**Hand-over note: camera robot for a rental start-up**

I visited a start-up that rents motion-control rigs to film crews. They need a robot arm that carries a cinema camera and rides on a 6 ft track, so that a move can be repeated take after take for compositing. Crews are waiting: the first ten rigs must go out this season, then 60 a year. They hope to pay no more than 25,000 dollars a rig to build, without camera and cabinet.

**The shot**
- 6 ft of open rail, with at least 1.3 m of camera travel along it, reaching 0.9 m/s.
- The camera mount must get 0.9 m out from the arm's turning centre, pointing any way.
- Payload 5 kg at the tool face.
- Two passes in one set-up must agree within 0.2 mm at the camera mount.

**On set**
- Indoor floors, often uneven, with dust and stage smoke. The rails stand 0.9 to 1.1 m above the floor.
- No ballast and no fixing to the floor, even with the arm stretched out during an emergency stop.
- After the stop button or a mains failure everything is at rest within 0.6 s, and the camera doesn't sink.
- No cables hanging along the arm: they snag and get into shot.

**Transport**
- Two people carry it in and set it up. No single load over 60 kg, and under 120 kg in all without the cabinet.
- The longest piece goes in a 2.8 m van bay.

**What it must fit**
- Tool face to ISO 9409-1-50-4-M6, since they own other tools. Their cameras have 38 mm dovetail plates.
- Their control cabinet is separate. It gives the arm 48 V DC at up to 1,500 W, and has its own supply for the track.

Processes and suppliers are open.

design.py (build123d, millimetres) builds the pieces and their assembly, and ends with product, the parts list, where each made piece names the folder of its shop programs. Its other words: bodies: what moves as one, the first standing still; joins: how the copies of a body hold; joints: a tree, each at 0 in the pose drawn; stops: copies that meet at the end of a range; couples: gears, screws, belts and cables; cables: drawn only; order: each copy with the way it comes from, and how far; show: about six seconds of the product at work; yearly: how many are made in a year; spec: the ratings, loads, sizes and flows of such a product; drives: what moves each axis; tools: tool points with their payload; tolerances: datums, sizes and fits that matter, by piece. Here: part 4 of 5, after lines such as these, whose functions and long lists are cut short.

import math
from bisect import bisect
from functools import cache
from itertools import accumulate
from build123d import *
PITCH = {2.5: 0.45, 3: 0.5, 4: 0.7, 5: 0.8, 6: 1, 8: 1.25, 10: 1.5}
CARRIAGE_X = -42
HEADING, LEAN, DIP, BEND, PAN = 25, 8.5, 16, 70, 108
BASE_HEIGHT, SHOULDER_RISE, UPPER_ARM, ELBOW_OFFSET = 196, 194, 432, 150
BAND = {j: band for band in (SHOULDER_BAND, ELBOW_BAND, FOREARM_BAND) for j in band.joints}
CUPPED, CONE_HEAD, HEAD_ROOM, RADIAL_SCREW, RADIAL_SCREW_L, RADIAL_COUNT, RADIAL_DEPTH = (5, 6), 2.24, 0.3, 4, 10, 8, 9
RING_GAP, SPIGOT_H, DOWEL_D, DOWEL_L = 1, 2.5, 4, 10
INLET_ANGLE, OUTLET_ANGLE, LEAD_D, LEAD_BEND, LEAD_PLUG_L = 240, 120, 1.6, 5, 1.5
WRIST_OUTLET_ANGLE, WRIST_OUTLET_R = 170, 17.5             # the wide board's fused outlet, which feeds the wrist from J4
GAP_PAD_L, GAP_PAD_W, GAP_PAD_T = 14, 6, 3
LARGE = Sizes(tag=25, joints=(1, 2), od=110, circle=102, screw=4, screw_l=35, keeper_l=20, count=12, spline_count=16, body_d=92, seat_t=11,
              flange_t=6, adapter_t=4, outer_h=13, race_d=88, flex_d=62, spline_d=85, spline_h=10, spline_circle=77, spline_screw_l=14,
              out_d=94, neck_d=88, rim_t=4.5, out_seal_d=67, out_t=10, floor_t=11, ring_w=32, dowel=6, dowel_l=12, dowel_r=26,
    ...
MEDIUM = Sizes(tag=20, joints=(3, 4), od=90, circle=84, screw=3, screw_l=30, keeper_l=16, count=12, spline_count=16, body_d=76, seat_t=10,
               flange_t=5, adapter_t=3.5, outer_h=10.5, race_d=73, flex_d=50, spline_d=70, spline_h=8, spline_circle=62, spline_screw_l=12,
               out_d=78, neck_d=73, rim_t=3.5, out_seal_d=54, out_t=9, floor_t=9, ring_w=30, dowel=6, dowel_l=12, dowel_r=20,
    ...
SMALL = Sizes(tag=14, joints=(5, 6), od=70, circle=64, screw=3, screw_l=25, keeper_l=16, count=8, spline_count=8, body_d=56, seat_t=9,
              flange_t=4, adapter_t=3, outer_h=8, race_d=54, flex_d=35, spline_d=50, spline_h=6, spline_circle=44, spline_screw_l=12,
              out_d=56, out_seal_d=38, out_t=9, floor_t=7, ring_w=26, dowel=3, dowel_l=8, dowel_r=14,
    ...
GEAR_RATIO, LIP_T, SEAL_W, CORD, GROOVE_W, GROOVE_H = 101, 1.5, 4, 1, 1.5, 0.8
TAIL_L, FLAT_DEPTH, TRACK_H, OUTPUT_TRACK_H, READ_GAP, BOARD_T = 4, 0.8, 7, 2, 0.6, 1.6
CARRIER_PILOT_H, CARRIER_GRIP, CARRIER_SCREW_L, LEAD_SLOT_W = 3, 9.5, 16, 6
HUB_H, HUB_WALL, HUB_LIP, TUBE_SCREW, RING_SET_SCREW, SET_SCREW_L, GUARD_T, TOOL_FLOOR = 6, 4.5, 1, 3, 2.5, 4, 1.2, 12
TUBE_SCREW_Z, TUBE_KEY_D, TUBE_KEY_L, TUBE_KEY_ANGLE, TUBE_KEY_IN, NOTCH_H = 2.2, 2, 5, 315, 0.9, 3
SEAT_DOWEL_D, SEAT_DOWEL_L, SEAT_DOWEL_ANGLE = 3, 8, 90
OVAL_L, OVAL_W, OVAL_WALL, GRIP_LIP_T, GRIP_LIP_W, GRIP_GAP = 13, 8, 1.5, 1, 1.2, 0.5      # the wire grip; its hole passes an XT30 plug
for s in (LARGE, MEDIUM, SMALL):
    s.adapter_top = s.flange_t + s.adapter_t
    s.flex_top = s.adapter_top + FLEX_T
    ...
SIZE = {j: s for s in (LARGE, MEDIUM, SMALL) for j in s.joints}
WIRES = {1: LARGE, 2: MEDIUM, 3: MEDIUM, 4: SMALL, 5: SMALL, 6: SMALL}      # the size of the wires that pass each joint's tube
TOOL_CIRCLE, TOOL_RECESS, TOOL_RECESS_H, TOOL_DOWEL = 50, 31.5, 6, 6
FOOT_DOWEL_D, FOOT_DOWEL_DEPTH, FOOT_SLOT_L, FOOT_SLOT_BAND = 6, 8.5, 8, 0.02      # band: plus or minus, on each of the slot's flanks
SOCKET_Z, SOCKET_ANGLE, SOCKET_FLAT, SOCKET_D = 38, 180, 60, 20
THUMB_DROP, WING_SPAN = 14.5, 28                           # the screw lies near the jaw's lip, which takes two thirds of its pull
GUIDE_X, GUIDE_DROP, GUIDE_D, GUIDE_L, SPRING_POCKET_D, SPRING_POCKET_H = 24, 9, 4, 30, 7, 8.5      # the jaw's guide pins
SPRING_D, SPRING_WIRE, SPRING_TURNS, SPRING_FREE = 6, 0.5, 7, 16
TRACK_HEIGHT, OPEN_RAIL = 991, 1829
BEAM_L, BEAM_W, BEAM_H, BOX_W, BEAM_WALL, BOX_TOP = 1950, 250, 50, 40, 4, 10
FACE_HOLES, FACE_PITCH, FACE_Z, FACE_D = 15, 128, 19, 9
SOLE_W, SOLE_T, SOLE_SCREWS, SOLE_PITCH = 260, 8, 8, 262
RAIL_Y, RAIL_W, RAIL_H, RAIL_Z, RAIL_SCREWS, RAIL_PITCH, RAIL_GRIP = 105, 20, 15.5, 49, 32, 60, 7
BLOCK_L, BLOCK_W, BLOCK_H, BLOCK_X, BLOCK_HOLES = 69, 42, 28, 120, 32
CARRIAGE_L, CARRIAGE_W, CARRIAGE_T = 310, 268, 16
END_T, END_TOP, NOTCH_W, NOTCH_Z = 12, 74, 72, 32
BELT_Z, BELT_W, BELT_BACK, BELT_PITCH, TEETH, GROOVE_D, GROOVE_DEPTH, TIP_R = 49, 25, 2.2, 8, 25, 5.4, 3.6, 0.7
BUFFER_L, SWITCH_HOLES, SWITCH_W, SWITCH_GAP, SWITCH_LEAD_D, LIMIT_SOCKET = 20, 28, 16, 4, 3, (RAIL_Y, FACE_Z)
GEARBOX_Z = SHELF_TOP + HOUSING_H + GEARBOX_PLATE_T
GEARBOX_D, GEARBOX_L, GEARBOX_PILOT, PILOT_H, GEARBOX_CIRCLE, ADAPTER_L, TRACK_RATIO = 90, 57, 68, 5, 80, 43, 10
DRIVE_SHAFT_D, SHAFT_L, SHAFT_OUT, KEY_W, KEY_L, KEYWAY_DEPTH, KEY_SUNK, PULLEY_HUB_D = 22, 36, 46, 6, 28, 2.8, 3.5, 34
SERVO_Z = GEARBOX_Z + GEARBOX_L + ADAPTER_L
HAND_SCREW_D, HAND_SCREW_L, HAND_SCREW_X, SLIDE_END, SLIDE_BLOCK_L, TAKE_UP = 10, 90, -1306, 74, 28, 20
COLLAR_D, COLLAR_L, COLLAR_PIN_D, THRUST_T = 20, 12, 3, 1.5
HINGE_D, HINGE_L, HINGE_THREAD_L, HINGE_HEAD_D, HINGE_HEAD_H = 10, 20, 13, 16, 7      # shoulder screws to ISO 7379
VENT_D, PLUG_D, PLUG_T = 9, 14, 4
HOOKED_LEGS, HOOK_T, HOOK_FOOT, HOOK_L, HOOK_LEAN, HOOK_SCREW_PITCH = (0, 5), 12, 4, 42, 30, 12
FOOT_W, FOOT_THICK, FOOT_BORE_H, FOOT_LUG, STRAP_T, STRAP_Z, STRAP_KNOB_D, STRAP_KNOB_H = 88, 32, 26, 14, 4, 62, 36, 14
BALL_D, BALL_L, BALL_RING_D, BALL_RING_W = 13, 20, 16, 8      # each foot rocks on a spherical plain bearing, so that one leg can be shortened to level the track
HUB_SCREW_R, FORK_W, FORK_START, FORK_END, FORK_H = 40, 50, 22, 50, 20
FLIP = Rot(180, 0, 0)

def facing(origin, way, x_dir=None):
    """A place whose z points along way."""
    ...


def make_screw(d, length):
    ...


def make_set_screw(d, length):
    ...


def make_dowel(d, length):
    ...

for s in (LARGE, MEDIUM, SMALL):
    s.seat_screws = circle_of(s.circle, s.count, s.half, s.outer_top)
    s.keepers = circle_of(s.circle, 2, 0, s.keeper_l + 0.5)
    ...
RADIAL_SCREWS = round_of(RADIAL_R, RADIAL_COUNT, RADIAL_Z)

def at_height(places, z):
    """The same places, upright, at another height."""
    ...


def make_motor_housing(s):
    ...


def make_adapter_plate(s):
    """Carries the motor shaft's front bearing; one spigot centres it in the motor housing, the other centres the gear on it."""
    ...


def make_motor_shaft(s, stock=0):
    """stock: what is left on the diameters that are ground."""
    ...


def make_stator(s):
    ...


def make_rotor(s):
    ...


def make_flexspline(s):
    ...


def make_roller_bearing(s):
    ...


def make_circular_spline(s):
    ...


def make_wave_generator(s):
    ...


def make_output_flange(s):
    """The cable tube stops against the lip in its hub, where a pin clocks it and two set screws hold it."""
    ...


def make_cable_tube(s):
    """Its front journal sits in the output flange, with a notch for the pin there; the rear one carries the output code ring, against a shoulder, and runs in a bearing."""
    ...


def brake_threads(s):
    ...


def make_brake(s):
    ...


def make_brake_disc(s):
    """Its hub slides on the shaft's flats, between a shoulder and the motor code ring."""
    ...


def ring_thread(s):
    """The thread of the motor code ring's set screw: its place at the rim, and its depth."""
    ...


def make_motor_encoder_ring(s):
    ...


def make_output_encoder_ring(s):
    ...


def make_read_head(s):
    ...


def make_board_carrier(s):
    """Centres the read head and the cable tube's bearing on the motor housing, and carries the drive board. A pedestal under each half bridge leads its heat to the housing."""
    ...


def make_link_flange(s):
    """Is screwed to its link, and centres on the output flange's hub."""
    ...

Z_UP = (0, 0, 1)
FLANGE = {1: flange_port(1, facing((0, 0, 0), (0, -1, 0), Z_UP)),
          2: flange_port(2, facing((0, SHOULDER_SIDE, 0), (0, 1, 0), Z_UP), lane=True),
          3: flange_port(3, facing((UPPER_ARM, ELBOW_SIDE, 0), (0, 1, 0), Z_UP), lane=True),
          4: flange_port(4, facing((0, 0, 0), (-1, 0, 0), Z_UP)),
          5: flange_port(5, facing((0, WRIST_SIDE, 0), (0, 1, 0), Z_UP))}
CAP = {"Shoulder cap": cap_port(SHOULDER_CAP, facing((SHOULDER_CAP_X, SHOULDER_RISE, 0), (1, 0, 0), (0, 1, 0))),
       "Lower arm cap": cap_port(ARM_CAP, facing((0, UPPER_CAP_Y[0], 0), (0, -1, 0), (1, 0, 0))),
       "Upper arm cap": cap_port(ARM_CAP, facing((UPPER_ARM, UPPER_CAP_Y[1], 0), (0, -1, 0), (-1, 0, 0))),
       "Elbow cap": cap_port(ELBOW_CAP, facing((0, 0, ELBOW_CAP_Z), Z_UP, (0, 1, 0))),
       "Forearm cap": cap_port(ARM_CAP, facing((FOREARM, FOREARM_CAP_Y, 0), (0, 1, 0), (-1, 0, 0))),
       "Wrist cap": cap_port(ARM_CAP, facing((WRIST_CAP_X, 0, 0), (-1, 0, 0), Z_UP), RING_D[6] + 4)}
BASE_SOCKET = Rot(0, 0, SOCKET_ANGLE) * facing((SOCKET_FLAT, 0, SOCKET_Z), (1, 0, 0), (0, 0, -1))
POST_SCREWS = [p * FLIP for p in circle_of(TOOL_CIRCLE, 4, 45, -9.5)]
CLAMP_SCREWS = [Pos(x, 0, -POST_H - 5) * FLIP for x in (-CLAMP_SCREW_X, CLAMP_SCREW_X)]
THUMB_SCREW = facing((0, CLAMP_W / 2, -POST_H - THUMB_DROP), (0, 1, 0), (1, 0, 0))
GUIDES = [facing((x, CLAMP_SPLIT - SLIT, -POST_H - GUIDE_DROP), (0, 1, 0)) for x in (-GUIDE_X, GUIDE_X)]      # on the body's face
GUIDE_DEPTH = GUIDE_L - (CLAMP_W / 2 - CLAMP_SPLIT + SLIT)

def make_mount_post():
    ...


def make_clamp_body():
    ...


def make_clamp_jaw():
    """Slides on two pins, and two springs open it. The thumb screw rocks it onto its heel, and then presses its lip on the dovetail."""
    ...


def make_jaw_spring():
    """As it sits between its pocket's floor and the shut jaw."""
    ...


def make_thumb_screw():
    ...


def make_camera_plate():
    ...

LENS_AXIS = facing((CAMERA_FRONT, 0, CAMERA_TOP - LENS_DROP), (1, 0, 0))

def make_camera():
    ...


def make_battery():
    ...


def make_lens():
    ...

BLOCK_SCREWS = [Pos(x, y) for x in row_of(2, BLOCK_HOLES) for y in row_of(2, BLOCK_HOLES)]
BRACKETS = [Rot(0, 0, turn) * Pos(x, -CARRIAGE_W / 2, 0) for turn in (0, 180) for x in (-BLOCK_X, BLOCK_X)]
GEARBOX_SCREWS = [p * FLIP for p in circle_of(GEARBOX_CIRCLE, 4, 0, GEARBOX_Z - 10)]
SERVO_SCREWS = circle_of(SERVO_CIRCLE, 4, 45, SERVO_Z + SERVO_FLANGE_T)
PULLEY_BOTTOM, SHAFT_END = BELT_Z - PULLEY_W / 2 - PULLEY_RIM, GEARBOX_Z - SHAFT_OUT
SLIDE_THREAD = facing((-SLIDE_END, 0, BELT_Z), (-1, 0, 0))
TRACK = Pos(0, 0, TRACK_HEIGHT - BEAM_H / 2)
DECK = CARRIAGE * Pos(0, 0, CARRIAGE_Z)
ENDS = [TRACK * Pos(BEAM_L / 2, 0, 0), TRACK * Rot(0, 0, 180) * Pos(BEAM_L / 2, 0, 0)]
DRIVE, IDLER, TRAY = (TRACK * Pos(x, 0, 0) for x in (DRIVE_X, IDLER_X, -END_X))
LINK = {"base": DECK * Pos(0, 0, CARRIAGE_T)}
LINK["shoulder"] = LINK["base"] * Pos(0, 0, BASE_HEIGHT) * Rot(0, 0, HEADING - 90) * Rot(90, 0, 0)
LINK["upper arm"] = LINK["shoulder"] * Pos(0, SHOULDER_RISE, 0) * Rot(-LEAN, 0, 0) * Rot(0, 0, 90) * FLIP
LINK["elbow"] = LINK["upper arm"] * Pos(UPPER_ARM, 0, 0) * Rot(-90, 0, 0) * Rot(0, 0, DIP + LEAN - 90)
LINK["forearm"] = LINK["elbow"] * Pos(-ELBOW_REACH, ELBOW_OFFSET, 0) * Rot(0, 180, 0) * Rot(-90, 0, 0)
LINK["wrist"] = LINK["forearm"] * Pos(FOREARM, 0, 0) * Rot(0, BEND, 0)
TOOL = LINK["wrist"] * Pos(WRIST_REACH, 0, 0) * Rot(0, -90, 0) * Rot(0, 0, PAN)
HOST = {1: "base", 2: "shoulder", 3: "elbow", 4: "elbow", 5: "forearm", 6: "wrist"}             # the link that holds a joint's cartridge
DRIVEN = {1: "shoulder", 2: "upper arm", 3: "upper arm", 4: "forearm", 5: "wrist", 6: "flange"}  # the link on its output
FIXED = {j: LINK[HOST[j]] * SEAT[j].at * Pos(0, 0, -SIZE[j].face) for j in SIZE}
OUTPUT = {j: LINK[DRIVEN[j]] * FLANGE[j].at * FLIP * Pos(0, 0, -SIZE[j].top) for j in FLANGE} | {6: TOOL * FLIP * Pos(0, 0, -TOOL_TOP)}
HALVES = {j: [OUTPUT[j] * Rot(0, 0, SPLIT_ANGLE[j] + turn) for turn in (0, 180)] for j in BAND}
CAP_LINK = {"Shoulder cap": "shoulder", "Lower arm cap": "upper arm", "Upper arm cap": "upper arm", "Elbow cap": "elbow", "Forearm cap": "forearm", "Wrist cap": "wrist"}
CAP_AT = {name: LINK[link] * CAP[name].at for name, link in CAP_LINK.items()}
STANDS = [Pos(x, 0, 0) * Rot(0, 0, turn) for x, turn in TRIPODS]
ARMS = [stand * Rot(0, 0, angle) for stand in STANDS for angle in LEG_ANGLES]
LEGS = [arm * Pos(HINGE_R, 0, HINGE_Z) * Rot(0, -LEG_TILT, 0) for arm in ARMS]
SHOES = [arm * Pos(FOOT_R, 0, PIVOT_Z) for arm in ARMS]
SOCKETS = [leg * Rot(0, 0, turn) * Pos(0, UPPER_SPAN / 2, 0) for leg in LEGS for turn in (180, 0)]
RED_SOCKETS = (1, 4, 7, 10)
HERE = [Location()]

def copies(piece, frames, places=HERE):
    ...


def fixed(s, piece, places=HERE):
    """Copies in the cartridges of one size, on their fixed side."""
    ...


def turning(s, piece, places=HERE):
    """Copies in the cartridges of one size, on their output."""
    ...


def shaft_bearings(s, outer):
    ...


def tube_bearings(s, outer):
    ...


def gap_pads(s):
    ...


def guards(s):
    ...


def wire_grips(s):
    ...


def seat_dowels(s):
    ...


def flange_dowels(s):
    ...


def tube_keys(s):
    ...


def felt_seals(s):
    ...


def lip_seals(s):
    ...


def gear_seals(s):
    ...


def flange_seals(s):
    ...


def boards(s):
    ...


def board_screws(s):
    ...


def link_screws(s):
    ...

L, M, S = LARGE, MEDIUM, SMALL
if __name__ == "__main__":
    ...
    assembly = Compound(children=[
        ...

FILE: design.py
        *fixed(M, make_read_head(M)),  # Read head 20
        *wire_grips(M),  # Wire grip 20
        *fixed(M, make_board_carrier(M)),  # Board carrier 20
        *fixed(M, make_screw(M.small, CARRIER_SCREW_L), M.carrier_screws),  # Carrier screw 20
        *gap_pads(M),  # Gap pad 20
        *boards(M),  # Drive board 20
        *board_screws(M),  # Board screw 20
        *turning(M, make_link_flange(M)),  # Link flange 20
        *link_screws(M),  # Link screw 20

        *fixed(S, make_motor_housing(S)),  # Motor housing 14
        *seat_dowels(S),  # Seat dowel 14
        *fixed(S, make_stator(S)),  # Stator 14
        *fixed(S, make_rotor(S)),  # Rotor 14
        *fixed(S, make_motor_shaft(S)),  # Motor shaft 14
        *shaft_bearings(S, outer=False),  # Bearing inner 14
        *shaft_bearings(S, outer=True),  # Bearing outer 14
        *fixed(S, make_adapter_plate(S)),  # Adapter plate 14
        *lip_seals(S),  # Lip seal 14
        *gear_seals(S),  # Gear seal 14
        *fixed(S, make_flexspline(S)),  # Flexspline 14
        *fixed(S, make_roller_bearing(S)),  # Roller bearing 14
        *fixed(S, make_wave_generator(S)),  # Wave generator 14
        *turning(S, make_circular_spline(S)),  # Circular spline 14
        *fixed(S, make_screw(S.screw, S.keeper_l), S.keepers),  # Gear screw 14
        *fixed(S, make_screw(S.screw, S.screw_l), S.seat_screws),  # Seat screw 14
        *turning(S, make_output_flange(S)),  # Output flange 14
        *flange_dowels(S),  # Flange dowel 14
        *tube_keys(S),  # Tube key 14
        *flange_seals(S),  # Flange seal 14
        *felt_seals(S),  # Felt seal 14
        *turning(S, make_screw(S.screw, S.spline_screw_l), S.spline_screws),  # Spline screw 14
        *turning(S, make_cable_tube(S)),  # Cable tube 14
        *turning(S, make_set_screw(TUBE_SCREW, SET_SCREW_L), S.tube_screws),  # Tube screw 14
        *tube_bearings(S, outer=False),  # Tube bearing inner 14
        *tube_bearings(S, outer=True),  # Tube bearing outer 14
        *guards(S),  # Cable guard 14
        *fixed(S, make_brake(S)),  # Brake 14
        *fixed(S, make_brake_disc(S)),  # Brake disc 14
        *fixed(S, make_screw(S.small, S.brake_screw_l), S.brake_screws),  # Brake screw 14
        *fixed(S, make_motor_encoder_ring(S)),  # Motor code ring 14
        *fixed(S, make_set_screw(RING_SET_SCREW, SET_SCREW_L), [S.ring_set_screw]),  # Code ring screw 14
        *turning(S, make_output_encoder_ring(S)),  # Output code ring 14
        *fixed(S, make_read_head(S)),  # Read head 14
        *wire_grips(S),  # Wire grip 14
        *fixed(S, make_board_carrier(S)),  # Board carrier 14
        *fixed(S, make_screw(S.small, CARRIER_SCREW_L), S.carrier_screws),  # Carrier screw 14
        *boards(S),  # Drive board 14
        *board_screws(S),  # Board screw 14
        *link_screws(S),  # Link screw 14

        TOOL * make_mount_post(),  # Mount post-1
        *copies(make_screw(6, 16), [TOOL], POST_SCREWS),  # Post screw
        TOOL * Pos(TOOL_CIRCLE / 2, 0, -6) * make_dowel(TOOL_DOWEL, 12),  # Tool dowel-1
        TOOL * make_clamp_body(),  # Clamp body-1
        *copies(make_screw(5, 16), [TOOL], CLAMP_SCREWS),  # Clamp screw
        TOOL * make_clamp_jaw(),  # Clamp jaw-1
        *copies(make_dowel(GUIDE_D, GUIDE_L), [TOOL], [p * Pos(0, 0, -GUIDE_DEPTH) for p in GUIDES]),  # Jaw pin
        *copies(make_jaw_spring(), [TOOL], [p * Pos(0, 0, -SPRING_POCKET_H) for p in GUIDES]),  # Jaw spring
        TOOL * THUMB_SCREW * make_thumb_screw(),  # Thumb screw-1
        TOOL * make_camera_plate(),  # Camera plate-1
        TOOL * make_camera(),  # Camera-1
        TOOL * make_battery(),  # Battery-1
        TOOL * LENS_AXIS * make_lens(),  # Lens-1
    ])


# ---------------------------------------------------------------- the product
ALU, STRONG, CAST, BLACK, BRIGHT = "aluminium 6061-T6", "aluminium 7075-T6", "aluminium A356", "#161616 paint", "aluminium"


def point(frame, x=0, y=0, z=0):
    return [round(v, 3) for v in (frame * Pos(x, y, z)).position]


def way(frame, x=0, y=0, z=0):
    return [round(v, 6) for v in ((frame * Pos(x, y, z)).position - frame.position).normalized()]


def some(name, count, group=0):
    """The names of one group of a piece's copies."""
    return [f"{name}-{group * count + k + 1}" for k in range(count)]


def of(joint, name, count=1):
    """The names of a piece's copies in one joint."""
    return some(f"{name} {SIZE[joint].tag}", count, SIZE[joint].joints.index(joint))


def ring_copies(joint, name=""):
    """The names of a joint's two ring halves, or of their screws."""
    return some(BAND[joint].name + name, 2, BAND[joint].joints.index(joint))


def radials(joint):
    """The names of a joint's radial screws."""
    return some("Ring screw", RADIAL_COUNT, CUPPED.index(joint))


def made(name, material=ALU, finish=BRIGHT, folder=None):
    return {name: {"folder": folder or name.lower().replace(" ", "_"), "material": material, "finish": finish}}


def screws(**sizes):
    return {name.replace("_", " "): {"bought": f"ISO4762 M{d}x{length}"} for name, (d, length) in sizes.items()}


def unit(bought, finish, grams, material="steel", **more):
    return {"bought": bought, "finish": finish, "material": material, "grams": grams, **more}


def threads(places, d, depth, male=False, pitch=None):
    return [{"male": male, "d": d, "pitch": pitch or PITCH[d], "from": point(p), "to": point(p, z=-depth)} for p in places]


def put(names, frame=None, x=0, y=0, z=1, travel=40):
    names = [names] if isinstance(names, str) else names
    return {"put": names, "from": way(frame, x, y, z), "travel": travel} if frame else {"put": names}


def group(name, *steps):
    return {"group": name, "steps": list(steps)}


GUIDE = "profile rail guide size 20, low blocks (EGR20 with EGH20CA)"
GEARBOX = "planetary gearbox size 90, 10:1, 22 mm keyed shaft, clamping hub for a 19 mm motor shaft"
SERVO = "servo motor 48 V 750 W 2.4 N m 3000 rpm, 80 mm flange, with 24 V brake and absolute encoder"
FOOT_BEARING = f"spherical plain bearing 8 x {BALL_RING_D} x {BALL_RING_W}, inner ring {BALL_L} wide"
CAMERA = "cinema camera with battery, prime lens and 38 mm dovetail plate"
# The castings are heat-treated to T6 before they are machined, and all socket screws but the caps' go in with medium thread locker; neither has a step of its own
pieces = {
    **made("Beam", "aluminium 6063-T6", "#3c3b37 paint"), **made("Sole plate"), **made("Carriage"), **made("Bracket"), **made("Keeper", finish="#242422 paint"),
    **made("Belt anchor"), **made("Belt grip"), **made("Switch flag"), **made("Drive end plate"), **made("Idler end plate"), **made("Buffer post"), **made("Drive shelf"), **made("Pulley housing"),
    **made("Gearbox plate"), **made("Nip guard"), **made("Tray shelf"), **made("Tray"), **made("Idler"),
    **made("Slide", STRONG), **made("Idler spacer", STRONG), **made("Idler cap", STRONG), **made("Hand screw nut", "stainless steel 303", "stainless steel"),
    **made("Head plate", finish=BLACK), **made("Crown", finish=BLACK), **made("Leg socket", finish=BLACK), **made("Red socket", finish="#c0182c paint", folder="leg_socket"),
    **made("Upper tube"), **made("Lower tube"), **made("Upper bridge", finish=BLACK), **made("Lower bridge", finish=BLACK), **made("Leg jaw", finish=BLACK), **made("Leg hook", finish=BLACK),
    **made("Foot block", finish=BLACK), **made("Foot strap", "rubber EPDM", "black rubber"), **made("Shoe", finish=BLACK), **made("Foot pad", "rubber EPDM", "black rubber"),
    **made("Spreader bar"), **made("Spreader sleeve", "aluminium 6063-T6", BLACK), **made("Spreader hub", finish=BLACK),
    **made("Base", CAST), **made("Shoulder", CAST, BLACK), **made("Upper arm", CAST, BLACK), **made("Elbow", CAST, BLACK), **made("Forearm", CAST, BLACK), **made("Wrist", CAST, BLACK),
    **{k: v for name in CAP for k, v in made(name, "PA12", BLACK).items()},
    **{k: v for name in ("Shoulder gasket", "Elbow gasket", "Arm gasket") for k, v in made(name, "rubber EPDM", "black rubber").items()},
    **made("Shoulder ring"), **made("Elbow ring"), **made("Forearm ring"), **made("Wrist ring"), **made("Tool flange"),
    **made("Mount post", finish=BLACK), **made("Clamp body", finish=BLACK), **made("Clamp jaw", finish=BLACK),
    **screws(Sole_screw=(5, 16), Rail_screw=(5, 16), Carriage_screw=(5, 16), Bracket_screw=(4, 12), Keeper_screw=(4, 10), Grip_screw=(6, 35), Anchor_screw=(8, 30),
             End_screw=(5, 16), Shelf_screw=(6, 20), Buffer_screw=(6, 25), Switch_screw=(3, 10), Housing_screw=(6, 70), Strut_screw=(5, 25), Guard_screw=(5, 20), Gearbox_screw=(6, 20), Servo_screw=(5, 20),
             Pulley_screw=(8, 20), Tray_screw=(4, 25), Idler_axle=(10, 90), Head_screw=(6, 16), Hook_screw=(4, 12), Strap_bolt=(6, 50), Pivot_screw=(8, 40),
             Shoe_screw=(5, 12), Hub_screw=(5, FORK_W), Base_screw=(8, 25), Cap_screw=(3, 8), Post_screw=(6, 16), Clamp_screw=(5, 16)),
    **screws(**{f"{band.name} screw": (band.screw, band.screw_l) for band in BAND.values()}),
    "Ring screw": {"bought": f"ISO10642 M{RADIAL_SCREW}x{RADIAL_SCREW_L}"}, "Flag screw": {"bought": "ISO10642 M4x12"},
    "Rail": unit(GUIDE, "steel", 4060),
    "Guide block": unit(GUIDE, "steel", 240, threads=threads(at_height(BLOCK_SCREWS, BLOCK_H), 5, 7.5)),
    "Belt": unit("timing belt HTD 8M, 25 wide, polyurethane with steel cords", "black rubber", 720, "TPU"),
    "Pulley": unit(f"timing pulley HTD 8M, {TEETH} teeth, for a {BELT_W} mm belt, two flanges, {DRIVE_SHAFT_D} mm bore with keyway", BRIGHT, 225, "aluminium"),
    "Buffer": unit("rubber buffer 20 x 20 with M6 stud", "black rubber", 14, "rubber", threads=threads(HERE, 6, 12, True)),
    "Limit switch": unit("inductive limit switch 24 V PNP normally closed, 8 mm range on all metals", "black plastic", 25, "PBT-GF30"),
    "Lead grommet": unit(f"rubber grommet for a {FACE_D} mm hole and a {SWITCH_LEAD_D} mm cable", "black rubber", 1, "rubber NBR"),
    "Limit socket": unit("panel socket M8 6 pole 30 V 2 A, M10 thread", "steel", 10, "brass", threads=threads(HERE, 10, END_T + 2, True)),
    "Gearbox housing": unit(GEARBOX, "blackened steel", 1500, threads=threads([p * FLIP for p in at_height(GEARBOX_SCREWS, GEARBOX_Z)], 6, 12)),
    "Gearbox adapter": unit(GEARBOX, BRIGHT, 520, "aluminium", threads=threads(at_height(SERVO_SCREWS, SERVO_Z), 5, 12)),
    "Gearbox shaft": unit(GEARBOX, "steel", 800, threads=threads([Pos(0, 0, SHAFT_END) * FLIP], 8, 19)),
    "Gearbox sun": unit(GEARBOX, "steel", 190),
    "Servo flange": unit(SERVO, BRIGHT, 230, "aluminium"), "Servo stator": unit(SERVO, BLACK, 1650),
    "Servo cap": unit(SERVO, BRIGHT, 620, "aluminium"), "Servo rotor": unit(SERVO, "steel", 700),
    "Key": unit(f"parallel key DIN 6885 B 6 x 6 x {KEY_L}", "steel", 8), "Pulley washer": unit("shaft end washer 9 x 32 x 3", "steel", 17),
    "Idler bearing inner": {"bought": "BEARING 6000"}, "Idler bearing outer": {"bought": "BEARING 6000"},
    "Axle washer": {"bought": "ISO7089 M10"}, "Axle nut": {"bought": "ISO7040 M10"}, "Collar pin": {"bought": f"ISO2338 {COLLAR_PIN_D}x{COLLAR_D}"},
    "Thrust washer": unit(f"thrust washer {HAND_SCREW_D} x {COLLAR_D} x {THRUST_T}, bronze with PTFE", "bronze", 3, "bronze"),
    "Strap nut": unit(f"star knob {STRAP_KNOB_D} with M6 through thread", "black plastic", 14, threads=threads([Pos(0, 0, STRAP_KNOB_H)], 6, STRAP_KNOB_H)),
    "Hand screw": unit(f"star knob 56 with M10 x {HAND_SCREW_L} stud of grade 8.8, cross-drilled {COLLAR_PIN_D}", "black plastic", 95, threads=threads(HERE, HAND_SCREW_D, HAND_SCREW_L, True)),
    "Hinge screw": unit(f"shoulder screw ISO 7379 {HINGE_D} x {HINGE_L}, M8", "blackened steel", 26, threads=threads([Pos(0, 0, -HINGE_L)], 8, HINGE_THREAD_L, True)),
    "Foot ring": unit(FOOT_BEARING, "steel", 6), "Foot ball": unit(FOOT_BEARING, "steel", 7),
    "Bridge plug": unit(f"blanking plug for a {VENT_D} mm hole", "black rubber", 1, "rubber NBR"),
    "Tie down": unit("star knob 70 with M10 x 55 stud", "black plastic", 90, threads=threads(HERE, 10, 55, True)),
    "Spreader knob": unit("star knob 58 with M6 x 12 stud", "black plastic", 30, threads=threads(HERE, 6, 12, True)),
    "Clamp lever": unit("adjustable clamp lever with M8 x 35 stud", "black plastic", 85, threads=threads(HERE, 8, 35, True)),
    "Thumb screw": unit(f"wing screw M6 x 25, {WING_SPAN} across its wings", "blackened steel", 36, threads=threads(HERE, 6, 25, True)),
    "Jaw pin": {"bought": f"ISO2338 {GUIDE_D}x{GUIDE_L}"},
    "Jaw spring": unit(f"compression spring {SPRING_WIRE} x {SPRING_D}, free length {SPRING_FREE}", "stainless steel", 0.2, "stainless steel 302"),
    "Base dowel": {"bought": f"ISO2338 {FOOT_DOWEL_D}x16"}, "Ring dowel": {"bought": f"ISO2338 {DOWEL_D}x{DOWEL_L}"}, "Tool dowel": {"bought": "ISO2338 6x12"},
    "Base socket": unit("hybrid panel socket 60 V 30 A with bus pins, M20 thread", "blackened steel", 45, "brass", threads=threads(HERE, SOCKET_D, 12, True, 1) + threads([Pos(0, 0, 12)], SOCKET_D, 8, True, 1)),
    "Arm plug": unit("angled hybrid plug 60 V 30 A with bus pins", "black plastic", 40, "PA6", threads=threads([Pos(0, 0, 12)], SOCKET_D, 8, pitch=1)),
    "Camera": unit(CAMERA, "#1c1c1c paint", 1400, "aluminium", prop=True), "Camera plate": unit(CAMERA, BLACK, 90, "aluminium", prop=True),
    "Battery": unit(CAMERA, "#222222 plastic", 600, "ABS", prop=True), "Lens": unit(CAMERA, "#101010 paint", 900, "aluminium", prop=True),
}
pieces["Slide"]["threads"] = threads([SLIDE_THREAD], HAND_SCREW_D, SLIDE_BLOCK_L)
pieces["Hand screw nut"]["threads"] = threads([Pos(0, 0, COLLAR_L)], HAND_SCREW_D, COLLAR_L)
for s in (LARGE, MEDIUM, SMALL):
    gear = f"strain wave reducer size {s.tag}, 100:1, hat type with crossed roller bearing"
    motor = f"frameless servo motor {s.stator_d} mm 48 V {s.watts} W {s.motor_nm} N m"
    brake = f"spring-applied brake 24 V {s.brake_nm} N m, hollow hub with two flats"
    bearing, thin = ("ball bearing {} x {} x {}, sealed".format(*sizes) for sizes in (s.bearing, s.tube_bearing))
    mouth, depth = ring_thread(s)
    kinds = {
        "Flexspline": unit(gear, "steel", s.grams[0]), "Roller bearing": unit(gear, "steel", s.grams[1]), "Wave generator": unit(gear, "steel", s.grams[3]),
        "Circular spline": unit(gear, "steel", s.grams[2], threads=threads(at_height(s.spline_screws, s.spline_top), s.screw, 11)),
        "Stator": unit(motor, "copper", s.grams[4]), "Rotor": unit(motor, "blackened steel", s.grams[5]),
        "Brake": unit(brake, "blackened steel", s.grams[6], threads=threads(brake_threads(s), s.small, 8)),
        "Brake disc": unit(brake, "brass", round(s.grams[6] / 8)),
        "Bearing inner": unit(bearing, "steel", round(s.bearing[0] * s.bearing[2] / 30)), "Bearing outer": unit(bearing, "steel", round(s.bearing[1] * s.bearing[2] / 18)),
        "Tube bearing inner": unit(thin, "steel", s.journal / 10), "Tube bearing outer": unit(thin, "steel", round(s.journal / 6)),
        "Lip seal": unit(f"shaft seal {s.bearing[0]} x {s.seal_d} x {SEAL_W} NBR", "black rubber", 2, "rubber NBR"),
        "Gear seal": {"bought": f"ORING {s.flex_seal_d - CORD:g}x{CORD}"}, "Flange seal": {"bought": f"ORING {s.out_seal_d - CORD:g}x{CORD}"},
        "Cable guard": unit(f"rubber cable guard for a {s.tube_bore} mm bore", "black rubber", 1, "rubber NBR"),
        "Wire grip": unit(f"slit oval rubber grommet for a {OVAL_L} x {OVAL_W} mm hole in a {OVAL_WALL} mm wall and three {s.wire_d} mm wires", "black rubber", 1, "rubber NBR"),
        "Motor code ring": unit(f"magnetic code ring {s.track_d} mm, absolute over one turn, on a set screw hub", "blackened steel", round(s.track_d / 2),
                                threads=threads(mouth, RING_SET_SCREW, depth)),
        "Output code ring": unit(f"magnetic code ring {s.inner_track_d} mm, absolute", "blackened steel", round(s.inner_track_d / 4)),
        "Read head": unit(f"dual absolute encoder read head 3.3 V, 20 bit, with non-volatile zeros and turn counter, {s.track_d + 2} mm", "#1d4f91 plastic", round(s.track_d / 10), "FR4"),
        "Tube screw": {"bought": f"ISO4026 M{TUBE_SCREW}x{SET_SCREW_L}"}, "Code ring screw": {"bought": f"ISO4026 M{RING_SET_SCREW}x{SET_SCREW_L}"},
        "Seat dowel": {"bought": f"ISO2338 {SEAT_DOWEL_D}x{SEAT_DOWEL_L}"}, "Flange dowel": {"bought": f"ISO2338 {s.dowel}x{s.dowel_l}"}, "Tube key": {"bought": f"ISO2338 {TUBE_KEY_D}x{TUBE_KEY_L}"},
        **({"Gap pad": unit(f"soft insulating thermal gap pad {GAP_PAD_L} x {GAP_PAD_W} x {GAP_PAD_T}, 5 W/mK, self-adhesive", "grey rubber", 1, "rubber silicone")} if s is not SMALL else {}),
        **screws(Seat_screw=(s.screw, s.screw_l), Gear_screw=(s.screw, s.keeper_l), Spline_screw=(s.screw, s.spline_screw_l),
                 Link_screw=(s.link_screw, s.link_screw_l), Brake_screw=(s.small, s.brake_screw_l), Carrier_screw=(s.small, CARRIER_SCREW_L), Board_screw=(s.small, 6))}
    pieces |= {f"{name} {s.tag}": kind for name, kind in kinds.items()}
    for name, material, finish in (("Motor housing", ALU, BRIGHT), ("Adapter plate", ALU, BRIGHT), ("Board carrier", ALU, BRIGHT), ("Output flange", STRONG, BRIGHT),
                                   ("Motor shaft", "alloy steel 42CrMo4", "steel"), ("Cable tube", "stainless steel 304", "stainless steel"), ("Felt seal", "felt", "grey felt")):
        pieces |= made(f"{name} {s.tag}", material, finish)
    pieces |= made(f"Drive board {s.tag}", "FR4", "green plastic", f"drive_board_{s.board_d}")
pieces |= made("Link flange 25", STRONG) | made("Link flange 20", STRONG)

HUB = {j: of(j, "Link flange")[0] for j in BAND} | {5: "Wrist ring-1", 6: "Tool flange-1"}      # what sits on each output flange
WIRE_GRIP = {j: f"Wire grip {s.tag}-{sum(WIRES[k] is s for k in range(1, j + 1))}" for j, s in WIRES.items()}
GASKET = {"Shoulder cap": "Shoulder gasket-1", "Lower arm cap": "Arm gasket-1", "Upper arm cap": "Arm gasket-2", "Elbow cap": "Elbow gasket-1", "Forearm cap": "Arm gasket-3", "Wrist cap": "Arm gasket-4"}
CAP_SCREWS = {name: [f"Cap screw-{last - k}" for k in range(CAP[name].cap.count)] for name, last in zip(CAP, accumulate(port.cap.count for port in CAP.values()))}
CHAIN = ["base", "shoulder", "upper arm", "elbow", "forearm", "wrist", "flange"]
AXIS = {1: "base turn", 2: "shoulder", 3: "elbow", 4: "forearm roll", 5: "wrist bend", 6: "flange roll"}
# Ranges from the pose as drawn: J2 is 135 to each side of upright, J3 runs from 62 behind the upper arm's line to 3 past folded, J5 is 124 to each side of straight.
# Within them the camera can reach the track and the arm's own links; the controller keeps it clear
FOLD = 90 + DIP + LEAN
RANGE = {1: [-360, 360], 2: [LEAN - 135, LEAN + 135], 3: [-62 - FOLD, 183 - FOLD], 4: [-360, 360], 5: [-124 - BEND, 124 - BEND], 6: [-360, 360]}
SENSE = {1: 1, 2: -1, 3: -1, 4: 1, 5: -1, 6: 1}            # a joint's axis along its cartridge's z
TRAVEL = (OPEN_RAIL - CARRIAGE_L) / 2

# The tripods' telescopes and spreaders, the belt's tensioner and the camera clamp are set by hand and then locked. The legs' hinges, the feet's balls and the spreaders' hinges
# stay free, and move only when a tripod is levelled or folded. All these stand as set, without joints
bodies = {
    "frame": ["Beam-1"],
    "base": ["Carriage-1", "Base-1", "Base socket-1", "Arm plug-1", *some("Guide block", 4), *some("Carriage screw", 16), *some("Bracket", 4), *some("Keeper", 4),
             *some("Bracket screw", 8), *some("Keeper screw", 8), *some("Belt anchor", 2), *some("Belt grip", 2), *some("Grip screw", 6), *some("Anchor screw", 4),
             "Switch flag-1", *some("Flag screw", 4), *some("Base screw", 4), *some("Base dowel", 2)],
    **{link: [f"{link.capitalize()}-1"] for link in CHAIN[1:6]},
    "flange": ["Mount post-1", "Tool dowel-1", "Clamp body-1", "Clamp jaw-1", "Thumb screw-1", "Camera plate-1", "Camera-1", "Battery-1", "Lens-1",
               *some("Post screw", 4), *some("Clamp screw", 2), *some("Jaw pin", 2), *some("Jaw spring", 2)],
    "pulley": ["Pulley-1", "Gearbox shaft-1", "Key-1", "Pulley washer-1", "Pulley screw-1"],
    "servo rotor": ["Servo rotor-1", "Gearbox sun-1"],
    "idler": ["Idler-1", *some("Idler bearing outer", 2)]}
for name, link in CAP_LINK.items():
    bodies[link] += [f"{name}-1", GASKET[name], *CAP_SCREWS[name]]
joints = [{"name": "track", "type": "slide", "on": "frame", "moves": "base", "at": point(DECK), "axis": [1, 0, 0], "range": [-TRAVEL - CARRIAGE_X, TRAVEL - CARRIAGE_X]},
          {"name": "pulley", "type": "hinge", "on": "frame", "moves": "pulley", "at": point(DRIVE, z=GEARBOX_Z), "axis": [0, 0, 1]},
          {"name": "servo rotor", "type": "hinge", "on": "frame", "moves": "servo rotor", "at": point(DRIVE, z=SERVO_Z), "axis": [0, 0, 1]},
          {"name": "idler", "type": "hinge", "on": "frame", "moves": "idler", "at": point(IDLER, z=BELT_Z), "axis": [0, 0, 1]}]
# The belt is open: its two ends are clamped in the grips, and it pulls the carriage 200 mm for a turn of the pulley. It is drawn closed and stands with the frame
couples = [{"follows": "pulley", "drive": "track", "ratio": -360 / (TEETH * BELT_PITCH), "between": ["Pulley-1", "Belt grip-1"], "belt": "Belt-1"},
           {"follows": "idler", "drive": "pulley", "between": ["Idler-1", "Pulley-1"], "belt": "Belt-1"},
           {"follows": "servo rotor", "drive": "pulley", "ratio": TRACK_RATIO, "between": ["Gearbox sun-1", "Gearbox shaft-1"], "unit": True}]
# The servo could pull 730 N steadily and 2,100 N at its peak; the amplifier holds it to these forces. The belt's 600 N keep both strands taut at the rated force; a shot or a stop needs 250 N.
# Limits in the controller, with up to 5 kg and at a stop too: the carriage has 3 m/s2; elbow, wrist and camera have 1 m/s and 2.5 m/s2 against the carriage, on curves too; each joint has 360 degrees/s2.
# So a joint has its 180 degrees/s only while these lie within 250 of its axis, and 51 degrees/s at full reach. With all limits at their worst together, the floor's reaction stays 110 inside the feet,
# and J2 and J3 need 194 and 84 N m. A stop from full speed takes 0.5 s at most; in it the camera moves 250 at most against the carriage, and the carriage 170.
# The track's range runs from buffer to buffer; shots use 725 to each side. From an inner switch on the amplifier ramps down to 300 mm/s: it has 256 mm to do so before the outer one, and needs 152.
# From an outer switch it has 18 mm to stop in, and needs 15
drives = [{"joint": "track", "by": ["Servo stator-1", "Servo rotor-1"], "rated": 500, "peak": 1500, "speed": 1000, "brake": True}]
joins = [["Servo rotor-1", "Gearbox sun-1", "press"], ["Camera plate-1", "Clamp jaw-1", "clamp"], ["Tool dowel-1", "Mount post-1", "press"],
         ["Collar pin-1", "Hand screw nut-1", "press"], *[[pin, "Clamp body-1", "press"] for pin in some("Jaw pin", 2)],
         *[[dowel, "Carriage-1", "press"] for dowel in some("Base dowel", 2)], *[[ring, "Idler-1", "press"] for ring in some("Idler bearing outer", 2)],
         *[[grommet, "Beam-1", "press"] for grommet in some("Lead grommet", 4)]]
# Each cartridge is zeroed on the bench, when it is built and after any work inside it: a gauge takes its seat dowel and its flange dowel, and the read head stores that angle and the rotor's.
# The same dowels carry the zero into the links. The gauge is left out
cartridges = {}
for j, s in SIZE.items():
    at, n = FIXED[j], s.count
    one = lambda name: of(j, name)[0]
    inner, outer, pads = of(j, "Bearing inner", 2), of(j, "Bearing outer", 2), of(j, "Gap pad", 3) * (s is not SMALL)
    bodies[HOST[j]] += [*map(one, ("Motor housing", "Adapter plate", "Stator", "Flexspline", "Roller bearing", "Brake", "Read head", "Drive board", "Lip seal", "Gear seal",
                                   "Board carrier", "Tube bearing outer", "Seat dowel")), WIRE_GRIP[j], *outer, *pads,
                        *of(j, "Seat screw", n), *of(j, "Gear screw", 2), *of(j, "Brake screw", 3), *of(j, "Carrier screw", 3), *of(j, "Board screw", 3)]
    bodies[DRIVEN[j]] += [HUB[j], *map(one, ("Circular spline", "Output flange", "Cable tube", "Output code ring", "Flange seal", "Felt seal", "Cable guard", "Tube bearing inner",
                                             "Flange dowel", "Tube key")), *of(j, "Spline screw", s.spline_count), *of(j, "Tube screw", 2),
                          *(ring_copies(j) + ring_copies(j, " screw") if j in BAND else radials(j)), *([f"Ring dowel-{j}", *of(j, "Link screw", n)] if j in FLANGE else [])]
    bodies[f"rotor {j}"] = [*map(one, ("Motor shaft", "Rotor", "Wave generator", "Brake disc", "Motor code ring", "Code ring screw")), *inner]
    joints += [{"name": AXIS[j], "type": "hinge", "on": CHAIN[j - 1], "moves": CHAIN[j], "at": point(at, z=s.outer_top), "axis": way(at, z=SENSE[j]), "range": RANGE[j]},
               {"name": f"rotor {j}", "type": "hinge", "on": HOST[j], "moves": f"rotor {j}", "at": point(at), "axis": way(at, z=SENSE[j])}]
    couples.append({"follows": f"rotor {j}", "drive": AXIS[j], "ratio": GEAR_RATIO if DRIVEN[j] == CHAIN[j] else -GEAR_RATIO, "between": [one("Wave generator"), one("Circular spline")], "unit": True})
    # rated: the motor's torque through the gear at 72% efficiency, or the gear's limit if that is lower; peak: what the gear bears when the joint starts and stops
    drives.append({"joint": AXIS[j], "by": [one("Stator"), one("Rotor")], "rated": s.rated, "peak": s.peak, "speed": 180, "brake": True})
    joins += [[one("Stator"), one("Motor housing"), "glue"], [one("Rotor"), one("Motor shaft"), "glue"], [one("Read head"), one("Board carrier"), "glue"],
              [one("Output code ring"), one("Cable tube"), "glue"], [one("Lip seal"), one("Adapter plate"), "press"],
              [outer[0], one("Motor housing"), "glue"], [outer[1], one("Adapter plate"), "glue"], [one("Felt seal"), one("Output flange"), "glue"],
              [one("Tube bearing inner"), one("Cable tube"), "press"], [WIRE_GRIP[j], one("Board carrier"), "press"], [one("Seat dowel"), one("Motor housing"), "press"],
              *[[one(name), one("Output flange"), "press"] for name in ("Cable guard", "Flange dowel", "Tube key")],
              *[[name, one("Motor shaft"), "press"] for name in (*inner, one("Wave generator"))], *[[pad, one("Board carrier"), "glue"] for pad in pads],
              *([[f"Ring dowel-{j}", HUB[j], "press"]] if j in FLANGE else []),
              *([[half, flange, "clamp"] for half in ring_copies(j) for flange in (one("Output flange"), HUB[j])] if j in BAND else [])]
    cartridges[j] = [
        group(f"shaft {j}", put(one("Motor shaft")), put(one("Rotor"), at, z=-1, travel=70), put([inner[0], outer[0]], at, z=-1), put([inner[1], outer[1]], at, travel=50)),
        group(f"adapter {j}", put(one("Adapter plate")), put([one("Lip seal"), one("Gear seal")], at, travel=20)),
        group(f"output {j}", put(one("Output flange")), put([one("Flange seal"), one("Felt seal")], at, z=-1), put(one("Tube key"), OUTPUT[j] * s.tube_key), put(one("Flange dowel"), at)),
        group(f"tube {j}", put(one("Cable tube")), put(one("Output code ring"), at, z=-1), put([one("Tube bearing inner"), one("Tube bearing outer")], at, z=-1)),
        group(f"carrier {j}", put(one("Board carrier")), put(one("Read head"), at), *[put(pads, at, z=-1)] * bool(pads)),
        group(f"cartridge {j}", put(one("Motor housing")), put(one("Seat dowel"), at, z=-1), put(one("Stator"), at), put(f"@shaft {j}", at, travel=80), put(f"@adapter {j}", at),
              put([*map(one, ("Flexspline", "Roller bearing", "Circular spline", "Wave generator"))], at), put(of(j, "Gear screw", 2), at),
              put(f"@output {j}", at), put(of(j, "Spline screw", s.spline_count), at),
              put([one("Brake"), one("Brake disc")], at, z=-1), put(of(j, "Brake screw", 3), at, z=-1), put(one("Motor code ring"), at, z=-1), put(one("Code ring screw"), at * s.ring_set_screw),
              put(f"@tube {j}", at, z=-1, travel=130), put(f"@carrier {j}", at, z=-1), put(of(j, "Carrier screw", 3), at, z=-1),
              *[put(name, OUTPUT[j] * place, travel=50) for name, place in zip(of(j, "Tube screw", 2), s.tube_screws)],
              put(one("Cable guard"), at), put(WIRE_GRIP[j], at, z=-1), put(one("Drive board"), at, z=-1), put(of(j, "Board screw", 3), at, z=-1))]


def seated(j):
    """A cartridge goes into its link."""
    return [put(f"@cartridge {j}", FIXED[j], travel=130), put(of(j, "Seat screw", SIZE[j].count), FIXED[j], travel=60)]


def ringed(j):
    """A link flange, or the wrist's ring, is screwed to its link from inside."""
    return [put(f"@hub {j}", OUTPUT[j], z=-1), put(of(j, "Link screw", SIZE[j].count), OUTPUT[j], z=-1, travel=50)]


def pinned(j):
    """Radial screws hold a ring on its output flange."""
    return [put(name, OUTPUT[j] * place, travel=30) for name, place in zip(radials(j), RADIAL_SCREWS)]


def banded(j):
    """A ring's halves are laid round both flanges and drawn together. At J3 the elbow is in the far half's way: it goes in on the near side, and is slid round."""
    (near, far), screws = ring_copies(j), ring_copies(j, " screw")
    slid = {"turn": {"at": point(OUTPUT[j]), "axis": way(OUTPUT[j], z=1), "angle": 180}} if j == 3 else {}
    return [put(far, HALVES[j][0 if slid else 1], 0, 1, 0, 70) | slid, put(near, HALVES[j][0], 0, 1, 0, 70), *[put(name, at, 0, 1, 0, 60) for name, at in zip(screws, HALVES[j])]]


order = [step for j in SIZE for step in cartridges[j]]
order += [group(f"hub {j}", put(HUB[j]), put(f"Ring dowel-{j}", OUTPUT[j])) for j in FLANGE]
order += [group("base", put("Base-1"), put("Base socket-1", LINK["base"] * BASE_SOCKET), *seated(1)),
          group("shoulder", put("Shoulder-1"), *seated(2), *ringed(1)),
          group("upper arm", put("Upper arm-1"), *ringed(2), *ringed(3)),
          group("elbow", put("Elbow-1"), *seated(3), *seated(4)),
          group("forearm", put("Forearm-1"), *seated(5), *ringed(4)),
          group("wrist", put("Wrist-1"), *seated(6), *ringed(5))]

SOCKET_NAMES = [f"Red socket-{RED_SOCKETS.index(k) + 1}" if k in RED_SOCKETS else f"Leg socket-{k + 1 - sum(r < k for r in RED_SOCKETS)}" for k in range(len(SOCKETS))]
for k, leg in enumerate(LEGS):
    upper, lower, sockets, i = some("Upper tube", 2, k), some("Lower tube", 2, k), SOCKET_NAMES[2 * k:2 * k + 2], k + 1
    joins += [[tube, other, "glue"] for tube, socket in zip(upper, sockets) for other in (socket, f"Lower bridge-{i}")]
    joins += [[tube, f"{other}-{i}", how] for tube in lower for other, how in (("Upper bridge", "glue"), ("Foot block", "glue"), ("Leg jaw", "clamp"))]
    joins += [[f"Foot pad-{i}", f"Spreader bar-{i}", "glue"], [f"Foot ring-{i}", f"Foot block-{i}", "press"], *[[plug, f"Lower bridge-{i}", "press"] for plug in some("Bridge plug", 2, k)]]
    hook = [step for n, hooked in enumerate(HOOKED_LEGS) if hooked == k for step in (put(f"Leg hook-{n + 1}", leg, -1, 0, 0), put(some("Hook screw", 2, n), leg, -1, 0, 0))]
    order += [group(f"leg {i}", put(f"Lower bridge-{i}"), put(upper, leg), put(f"Upper bridge-{i}", leg, travel=460), put(sockets, leg, travel=70), put(lower, leg, z=-1, travel=110),
                    put(f"Leg jaw-{i}", leg, 1, 0, 0), put(f"Clamp lever-{i}", leg, 1, 0, 0), put(f"Foot block-{i}", leg, z=-1), put(f"Foot strap-{i}", leg, 1, 0, 0),
                    put(f"Strap bolt-{i}", leg, 1, 0, 0, 60), put(f"Strap nut-{i}", leg, -1, 0, 0), put([f"Foot ring-{i}", f"Foot ball-{i}"], leg, 0, 1, 0),
                    put(some("Bridge plug", 2, k), leg, z=-1, travel=20), *hook),
              group(f"bar {i}", put(f"Spreader bar-{i}"), put(f"Shoe-{i}", ARMS[k]), put(some("Shoe screw", 2, k), ARMS[k], z=-1), put(f"Foot pad-{i}", ARMS[k], z=-1))]
for t, stand in enumerate(STANDS):
    legs = range(3 * t, 3 * t + 3)
    order += [group(f"spreader {t + 1}", put(f"Spreader hub-{t + 1}"),
                    *[step for k in legs for step in (put(f"Spreader sleeve-{k + 1}", ARMS[k], 1, 0, 0, 50), put(f"Hub screw-{k + 1}", ARMS[k], 0, 1, 0, 55))],
                    *[put(f"@bar {k + 1}", ARMS[k], 1, 0, 0, 330) for k in legs], put(some("Spreader knob", 3, t), stand)),
              group(f"tripod {t + 1}", put(f"Crown-{t + 1}"),
                    *[step for k in legs for step in (put(f"@leg {k + 1}", LEGS[k], 1, 0, 0, 50), *[put(f"Hinge screw-{m + 1}", SOCKETS[m], 0, 1, 0) for m in (2 * k, 2 * k + 1)])],
                    put(f"@spreader {t + 1}", stand, z=-1, travel=50), *[put(f"Pivot screw-{k + 1}", SHOES[k], 0, 1, 0, 45) for k in legs])]

order += [group(f"bracket {k + 1}", put(f"Bracket-{k + 1}"), put(f"Keeper-{k + 1}", b, 0, 1, 0), put(some("Keeper screw", 2, k), b, 0, -1, 0)) for k, b in enumerate(BRACKETS)]
order += [
    group("carriage", put("Carriage-1"), put(some("Base dowel", 2), TRACK), put(some("Belt anchor", 2), TRACK, z=-1), put(some("Anchor screw", 4), TRACK),
          put("Switch flag-1", TRACK, z=-1), put(some("Flag screw", 4), TRACK, z=-1)),
    group("gearbox", put(["Gearbox housing-1", "Gearbox adapter-1", "Gearbox shaft-1", "Gearbox sun-1"]), put("Key-1", TRACK, 1, 0, 0), put("Gearbox plate-1", TRACK, z=-1, travel=70),
          put(some("Gearbox screw", 4), TRACK, z=-1), put("Pulley-1", TRACK, z=-1, travel=50), put("Pulley washer-1", TRACK, z=-1), put("Pulley screw-1", TRACK, z=-1),
          put(["Servo flange-1", "Servo stator-1", "Servo cap-1", "Servo rotor-1"], TRACK, travel=50), put(some("Servo screw", 4), TRACK, travel=120)),
    group("drive end", put("Drive end plate-1"), put("Drive shelf-1", TRACK, 1, 0, 0), put(some("Shelf screw", 3, 0), TRACK, -1, 0, 0), put("Buffer post-1", TRACK, -1, 0, 0),
          put(["Buffer screw-1", "Limit socket-1"], TRACK, 1, 0, 0), put("Buffer-1", TRACK, -1, 0, 0),
          put("Nip guard-1", TRACK), put(some("Guard screw", 2), TRACK, z=-1), put("Pulley housing-1", TRACK), put(some("Strut screw", 2), TRACK, -1, 0, 0),
          put("@gearbox", TRACK, travel=70), put(some("Housing screw", 4), TRACK, z=-1, travel=100)),
    group("idler", put("Idler-1"), put(["Idler bearing inner-1", "Idler bearing outer-1"], TRACK, z=-1), put("Idler spacer-1", TRACK), put(["Idler bearing inner-2", "Idler bearing outer-2"], TRACK)),
    group("hand screw", put("Hand screw-1"), put("Hand screw nut-1", TRACK, 1, 0, 0, 70), put("Collar pin-1", TRACK)),
    group("idler end", put("Idler end plate-1"), put("Tray shelf-1", TRACK, -1, 0, 0), put(some("Shelf screw", 3, 1), TRACK, 1, 0, 0), put("Buffer post-2", TRACK, 1, 0, 0),
          put("Buffer screw-2", TRACK, -1, 0, 0), put("Buffer-2", TRACK, 1, 0, 0), put("Tray-1", TRACK), put(some("Tray screw", 4), TRACK, z=-1),
          put("Slide-1", TRACK, travel=50), put("@idler", TRACK), put("Idler cap-1", TRACK), put("Idler axle-1", TRACK, travel=110), put("Axle washer-1", TRACK, z=-1), put("Axle nut-1", TRACK, z=-1),
          put("Thrust washer-1", TRACK, -1, 0, 0), put("@hand screw", TRACK, -1, 0, 0, 80)),
    group("track", put("Beam-1"), put("Sole plate-1", TRACK, z=-1), put(some("Sole screw", 2 * SOLE_SCREWS), TRACK, z=-1), put(some("Head plate", 2), TRACK, z=-1), put(some("Head screw", 8), TRACK, z=-1),
          put(some("Lead grommet", 4), TRACK, 0, -1, 0), put(some("Limit switch", 4), TRACK, travel=60), put(some("Switch screw", 8), TRACK, travel=60),
          put(some("Rail", 2), TRACK), put(some("Rail screw", 2 * RAIL_SCREWS), TRACK),
          put(["Guide block-1", "Guide block-3"], TRACK, -1, 0, 0, BEAM_L / 2), put(["Guide block-2", "Guide block-4"], TRACK, 1, 0, 0, BEAM_L / 2),
          put("@carriage", TRACK, travel=60), put(some("Carriage screw", 16), TRACK),
          *[step for k, b in enumerate(BRACKETS) for step in (put(f"@bracket {k + 1}", b, 0, -1, 0), put(some("Bracket screw", 2, k), b, 0, -1, 0))],
          *[step for k, end in enumerate(("@drive end", "@idler end")) for step in (put(end, ENDS[k], 1, 0, 0, 80), put(some("End screw", 4, k), ENDS[k], 1, 0, 0))],
          {"put": ["Belt-1"], "in_place": "threaded"}, put("Belt grip-1", TRACK, -1, 0, 0, 70), put("Belt grip-2", TRACK, 1, 0, 0, 70),
          put(some("Grip screw", 6), TRACK, travel=80)),      # then the hand screw tensions the belt to 600 N a strand (the free strand sounds 14 Hz), and the axle's nut locks the slide
    group("post", put("Mount post-1"), put("Tool dowel-1", TOOL)), group("clamp", put("Clamp body-1"), put(some("Jaw pin", 2), TOOL, 0, 1, 0)),
    put("@tripod 1"), put("@tripod 2", TRACK, travel=100), put("@track", TRACK, travel=60), put(some("Tie down", 2), TRACK, z=-1, travel=70),
    put("@base", TRACK), put(some("Base screw", 4), TRACK), put("Arm plug-1", LINK["base"] * BASE_SOCKET)]
# Wiring: each cartridge gets its onward lead on the bench. The lead is threaded through the tube plug first, the slit grip is put round it, and it is plugged in once the board is on.
# Board 4's inlet lead is plugged in on the bench too, and is led to the elbow's cap as that cartridge is seated; board 1 is plugged from under the base before this is bolted down.
# As each link goes on, the lead is fed through it to the next cap, and is plugged there. The cables have no steps
for j in FLANGE:
    order += [put(f"@{CHAIN[j]}", OUTPUT[j], z=1 if DRIVEN[j] == CHAIN[j] else -1, travel=45), *(banded(j) if j in BAND else pinned(j))]
order += [put(HUB[6], OUTPUT[6]), *pinned(6)]
for name, at in CAP_AT.items():
    order += [put(GASKET[name], at, travel=25), put(f"{name}-1", at, travel=25), put(CAP_SCREWS[name], at, travel=45)]
order += [put("@post", TOOL, z=-1), put(some("Post screw", 4), TOOL, z=-1), put("@clamp", TOOL, z=-1), put(some("Clamp screw", 2), TOOL, z=-1),
          put(["Camera plate-1", "Camera-1", "Battery-1", "Lens-1"], TOOL, 0, 1, 0, 70), put(some("Jaw spring", 2), TOOL, 0, 1, 0),
          put("Clamp jaw-1", TOOL, 0, 1, 0), put("Thumb screw-1", TOOL, 0, 1, 0)]

# ---------------------------------------------------------------- cables
# The controller stands in a cabinet of its own, and is left out with its three cables: to the base socket, the servo's plug and the limit socket.
# Supply rails
#   motor rail, 48 V DC, 30 A peak: the cabinet's 1.5 kW supply, through an electronic breaker with soft start (15 A lasting, 30 A for a second) and the stop contactors to the base socket;
#     then from board to board on the red and black wires. The braking chopper and its resistor lie on the arm's side of the contactors, and stay on the rail when these open;
#     each board has a suppressor diode and its own DC link of polymer capacitors. The wrist's thinner wires leave board 4 through a 5 A fuse. Mains, its fuse and its earth stay in the cabinet
#   control rail, 48 V DC, fused at 1 A: from the same supply through both channels of the safety relay, on the third core of the grey cable. It alone feeds the brakes
#     and each board's converters: 8 V 0.3 A (gate drivers), and from that 3.3 V 0.3 A (controller, bus, read head)
#   a capacitor buffer on each supply holds its rails up for 1 s; when the mains fails it starts the same stop as the button, so that the brakes close at rest
#   48 V DC, 20 A: a second supply for the track's servo amplifier in the cabinet, through the same contactors; 24 V DC, fused at 1 A: the track's switches and, through the safety relay, its brake
# Drivers and inputs
#   motors J1 to J6: the three half bridges of the joint's own drive board (21 A peak on J1 to J4, 6 A on J5 and J6), by three phase wires; a thermistor watches the bridges
#   brakes J1 to J6: a low-side switch on that board, pulsed to 24 V, by a twin lead; without current a brake holds
#   motor and output encoders: the read head's six-core lead to that board. Both are absolute, so the rotor's angle is known at switch-on, and the motor takes the load before its brake opens.
#     The head keeps its count of turns without power, so that J1, J4 and J6 know which turn they are in
#   the boards are chained by the RS-485 pair in the grey cable, on three-pole plugs that fit no other socket
#   track servo, its brake and encoder: the cabinet's amplifier, by the plug on the servo's cap; slow-zone and limit switches: cabinet inputs, by the limit socket
#   stop button: on the cabinet, two channels, stop category 1. All seven drives ramp down at their limits; after 0.6 s the safety relay opens the contactors and the control rail,
#     so that the gate drivers lose their supply and all brakes close, whatever the boards' programs do
# The grey cable and each twin or six-core lead are drawn as one wire. Each wire runs straight for its plug's length and ends at its socket's mouth. The plugs on the wires,
# the in-line plugs under the upper arm's caps and the 120 ohm plug that ends the bus at the last board's onward socket aren't drawn
SIDEWAYS = (0, 1, 0)


def stop(body, frame, at, heading, spread=(0,), side=SIDEWAYS):
    """A place that wires pass side by side."""
    ahead = Vector(heading).normalized()
    return body, frame * facing(at, ahead, Vector(side) - ahead * ahead.dot(Vector(side))), spread


def backward(stops):
    return [(body, place * FLIP, spread) for body, place, spread in stops[::-1]]


def wires(d, colours, stops):
    return [{"d": d, "finish": f"{colour} rubber", "through": [[body, point(place, spread[k]), way(place, z=1)] for body, place, spread in stops]} for k, colour in enumerate(colours) if colour]


def plugged(j, angle, pins):
    """The straight way through a plug into a socket that faces outward."""
    s = SIZE[j]
    return [stop(HOST[j], FIXED[j] * Rot(0, 0, angle), (r, 0, s.plug_z), (-1, 0, 0), pins) for r in (s.mouth_r + s.plug_l, s.mouth_r)]


def inlet(j):
    """The supply and bus plugs on a board's rim."""
    return plugged(j, INLET_ANGLE, SIZE[j].harness_pins)


def through_tube(j, way=1):
    """Through a joint's wire grip and tube. way -1: the wires lie the other way round in the grip, and make half a twist."""
    joint, s, at = SIZE[j], WIRES[j], FIXED[j] * Rot(0, 0, OUTLET_ANGLE)
    return [*[stop(HOST[j], at, (0, 0, z), Z_UP, s.bundle, (0, way, 0)) for z in (joint.plug_z + joint.bend, joint.tube_end)],
            *[stop(HOST[j], at, (0, 0, 0), Z_UP, s.bundle, (1, 0, 0))] * (way < 0), stop(DRIVEN[j], at, (0, 0, joint.lip_top), Z_UP, s.bundle)]


def outlet(j):
    """From the plugs at a board's middle through the joint's tube."""
    joint, at = SIZE[j], FIXED[j] * Rot(0, 0, OUTLET_ANGLE)
    return [*[stop(HOST[j], at, (r, 0, joint.plug_z), (-1, 0, 0), joint.harness_pins, (0, joint.outlet_side, 0)) for r in (joint.outlet_r, joint.outlet_r - joint.plug_l)],
            *through_tube(j, joint.outlet_side)]


def wrist_outlet():
    """From board 4's fused socket through its tube."""
    at, z = FIXED[4] * Rot(0, 0, WRIST_OUTLET_ANGLE), MEDIUM.board_z - BOARD_T - SMALL.plug_h
    return [*[stop(HOST[4], at, (r, 0, z), (-1, 0, 0), (1, -1)) for r in (WRIST_OUTLET_R, WRIST_OUTLET_R - SMALL.plug_l)], *through_tube(4)]


def along(link, s, *places):
    """Stops (x, y, z, heading) in a link."""
    return [stop(link, LINK[link], place[:3], place[3], s.bundle, Z_UP if link != "elbow" else (1, 0, 0)) for place in places]


def through_window(j, *places):
    """Stops (radius, height over the plugs, heading) between a cap's ledge and the brake, on the way to the inlet."""
    s, at = SIZE[j], FIXED[j] * Rot(0, 0, INLET_ANGLE)
    places = [*places, (s.mouth_r + s.plug_l + s.bend, s.bend, (0, 0, -1))]
    return [*[stop(HOST[j], at, (r, 0, s.plug_z + z), heading, s.harness_pins) for r, z, heading in places], *inlet(j)]


def to_lead_socket(j, pin):
    """Round the board's flat to the brake's or the encoders' socket."""
    s = SIZE[j]
    plug = s.board_flat + LEAD_PLUG_L
    return [stop(HOST[j], FIXED[j], at, heading, [pin]) for at, heading in (((plug + LEAD_BEND, 0, s.plug_z + LEAD_BEND), (0, 0, -1)), ((plug, 0, s.plug_z), (-1, 0, 0)),
                                                                            ((s.board_flat, 0, s.plug_z), (-1, 0, 0)))]


FEED, FEED_R = FIXED[1] * Rot(0, 0, INLET_ANGLE), LARGE.mouth_r + LARGE.plug_l + LARGE.bend
FOREARM_WAY = [*along("forearm", SMALL, (30, 0, 0, (1, 0, 0)), (115, 4, 0, (4, 1, 0)), (185, 68, 0, (1, 1, 0)), (238, 115, 0, (4, 1, 0))), *through_window(5, (33, 17.5, (-1, 0, 0)), (27, 11.5, (0, 0, -1)))]
ALL_THREE = ("red", "black", "grey")
HARNESS = [
    (LARGE, ALL_THREE, [stop("base", LINK["base"] * BASE_SOCKET, (0, 0, -12), (0, 0, -1), LARGE.bundle), stop("base", FEED, (FEED_R, 0, LARGE.plug_z - LARGE.bend), Z_UP, LARGE.harness_pins), *inlet(1)]),
    (LARGE, ALL_THREE, [*outlet(1), *along("shoulder", LARGE, (0, 20, 0, (0, 1, 0)), (48, 88, 0, (1, 1, 0))), *through_window(2, (52, 23.5, (-1, 0, 0)), (40, 15.5, (0, 0, -1)))]),
    (MEDIUM, ALL_THREE, [*outlet(2), *along("upper arm", MEDIUM, (0, -40, 0, (0, -1, 0)), (18, -56, 0, (1, 0, 0)), (100, -42, 0, (3, 1, 0)), (240, -4, 0, (1, 0, 0)),
                                                    (UPPER_ARM - 75, -64, 0, (4, -1, 0)), (UPPER_ARM - 16, -68, 0, (1, 0, 0)), (UPPER_ARM, -54, 0, (0, 1, 0))), *backward(outlet(3))]),
    (MEDIUM, ALL_THREE, [*backward(through_window(3, (47, 29, (-1, 0, 0)), (39, 21, (0, 0, -1)))), *along("elbow", MEDIUM, (-46, 88, 14, (-2, 1, -1))), *inlet(4)]),
    (SMALL, ("red", "black"), [*wrist_outlet(), *FOREARM_WAY]), (SMALL, (None, None, "grey"), [*outlet(4), *FOREARM_WAY]),
    (SMALL, ALL_THREE, [*outlet(5), *inlet(6)])]
cables = [cable for s, colours, stops in HARNESS for cable in wires(s.wire_d, colours, stops)]
for j, s in SIZE.items():
    leg, hole, turn = 0.6 * s.phase_d, s.lead_r - 1.5, 3.2 * s.phase_d
    for pin, (out, side), colour in zip(s.phase_pins, ((-leg / 2, -0.87 * leg), (leg, 0), (-leg / 2, 0.87 * leg)), ("blue", "brown", "yellow")):
        cables += wires(s.phase_d, [colour], [*[stop(HOST[j], FIXED[j], (hole + out, side, z), (0, 0, -1)) for z in (s.floor + 1, s.rear - 1, s.brake_rear + 3)],
                                              stop(HOST[j], FIXED[j], (s.mouth_r + s.plug_l + turn, pin, s.plug_z + turn), (0, 0, -1)), *plugged(j, 0, [pin])])
    cables += wires(LEAD_D, ["white"], [stop(HOST[j], FIXED[j], (s.carrier_flat + 2, s.brake_pin, s.brake_rear), (0.3, 0, -1)), *to_lead_socket(j, s.brake_pin)])
    rim = math.sqrt((s.track_d / 2 + 1) ** 2 - s.encoder_pin ** 2)
    cables += wires(LEAD_D, ["grey"], [*[stop(HOST[j], FIXED[j], (x, s.encoder_pin, s.head_z - 0.6), (1, 0, 0)) for x in (rim, s.board_flat + LEAD_PLUG_L)], *to_lead_socket(j, s.encoder_pin)])
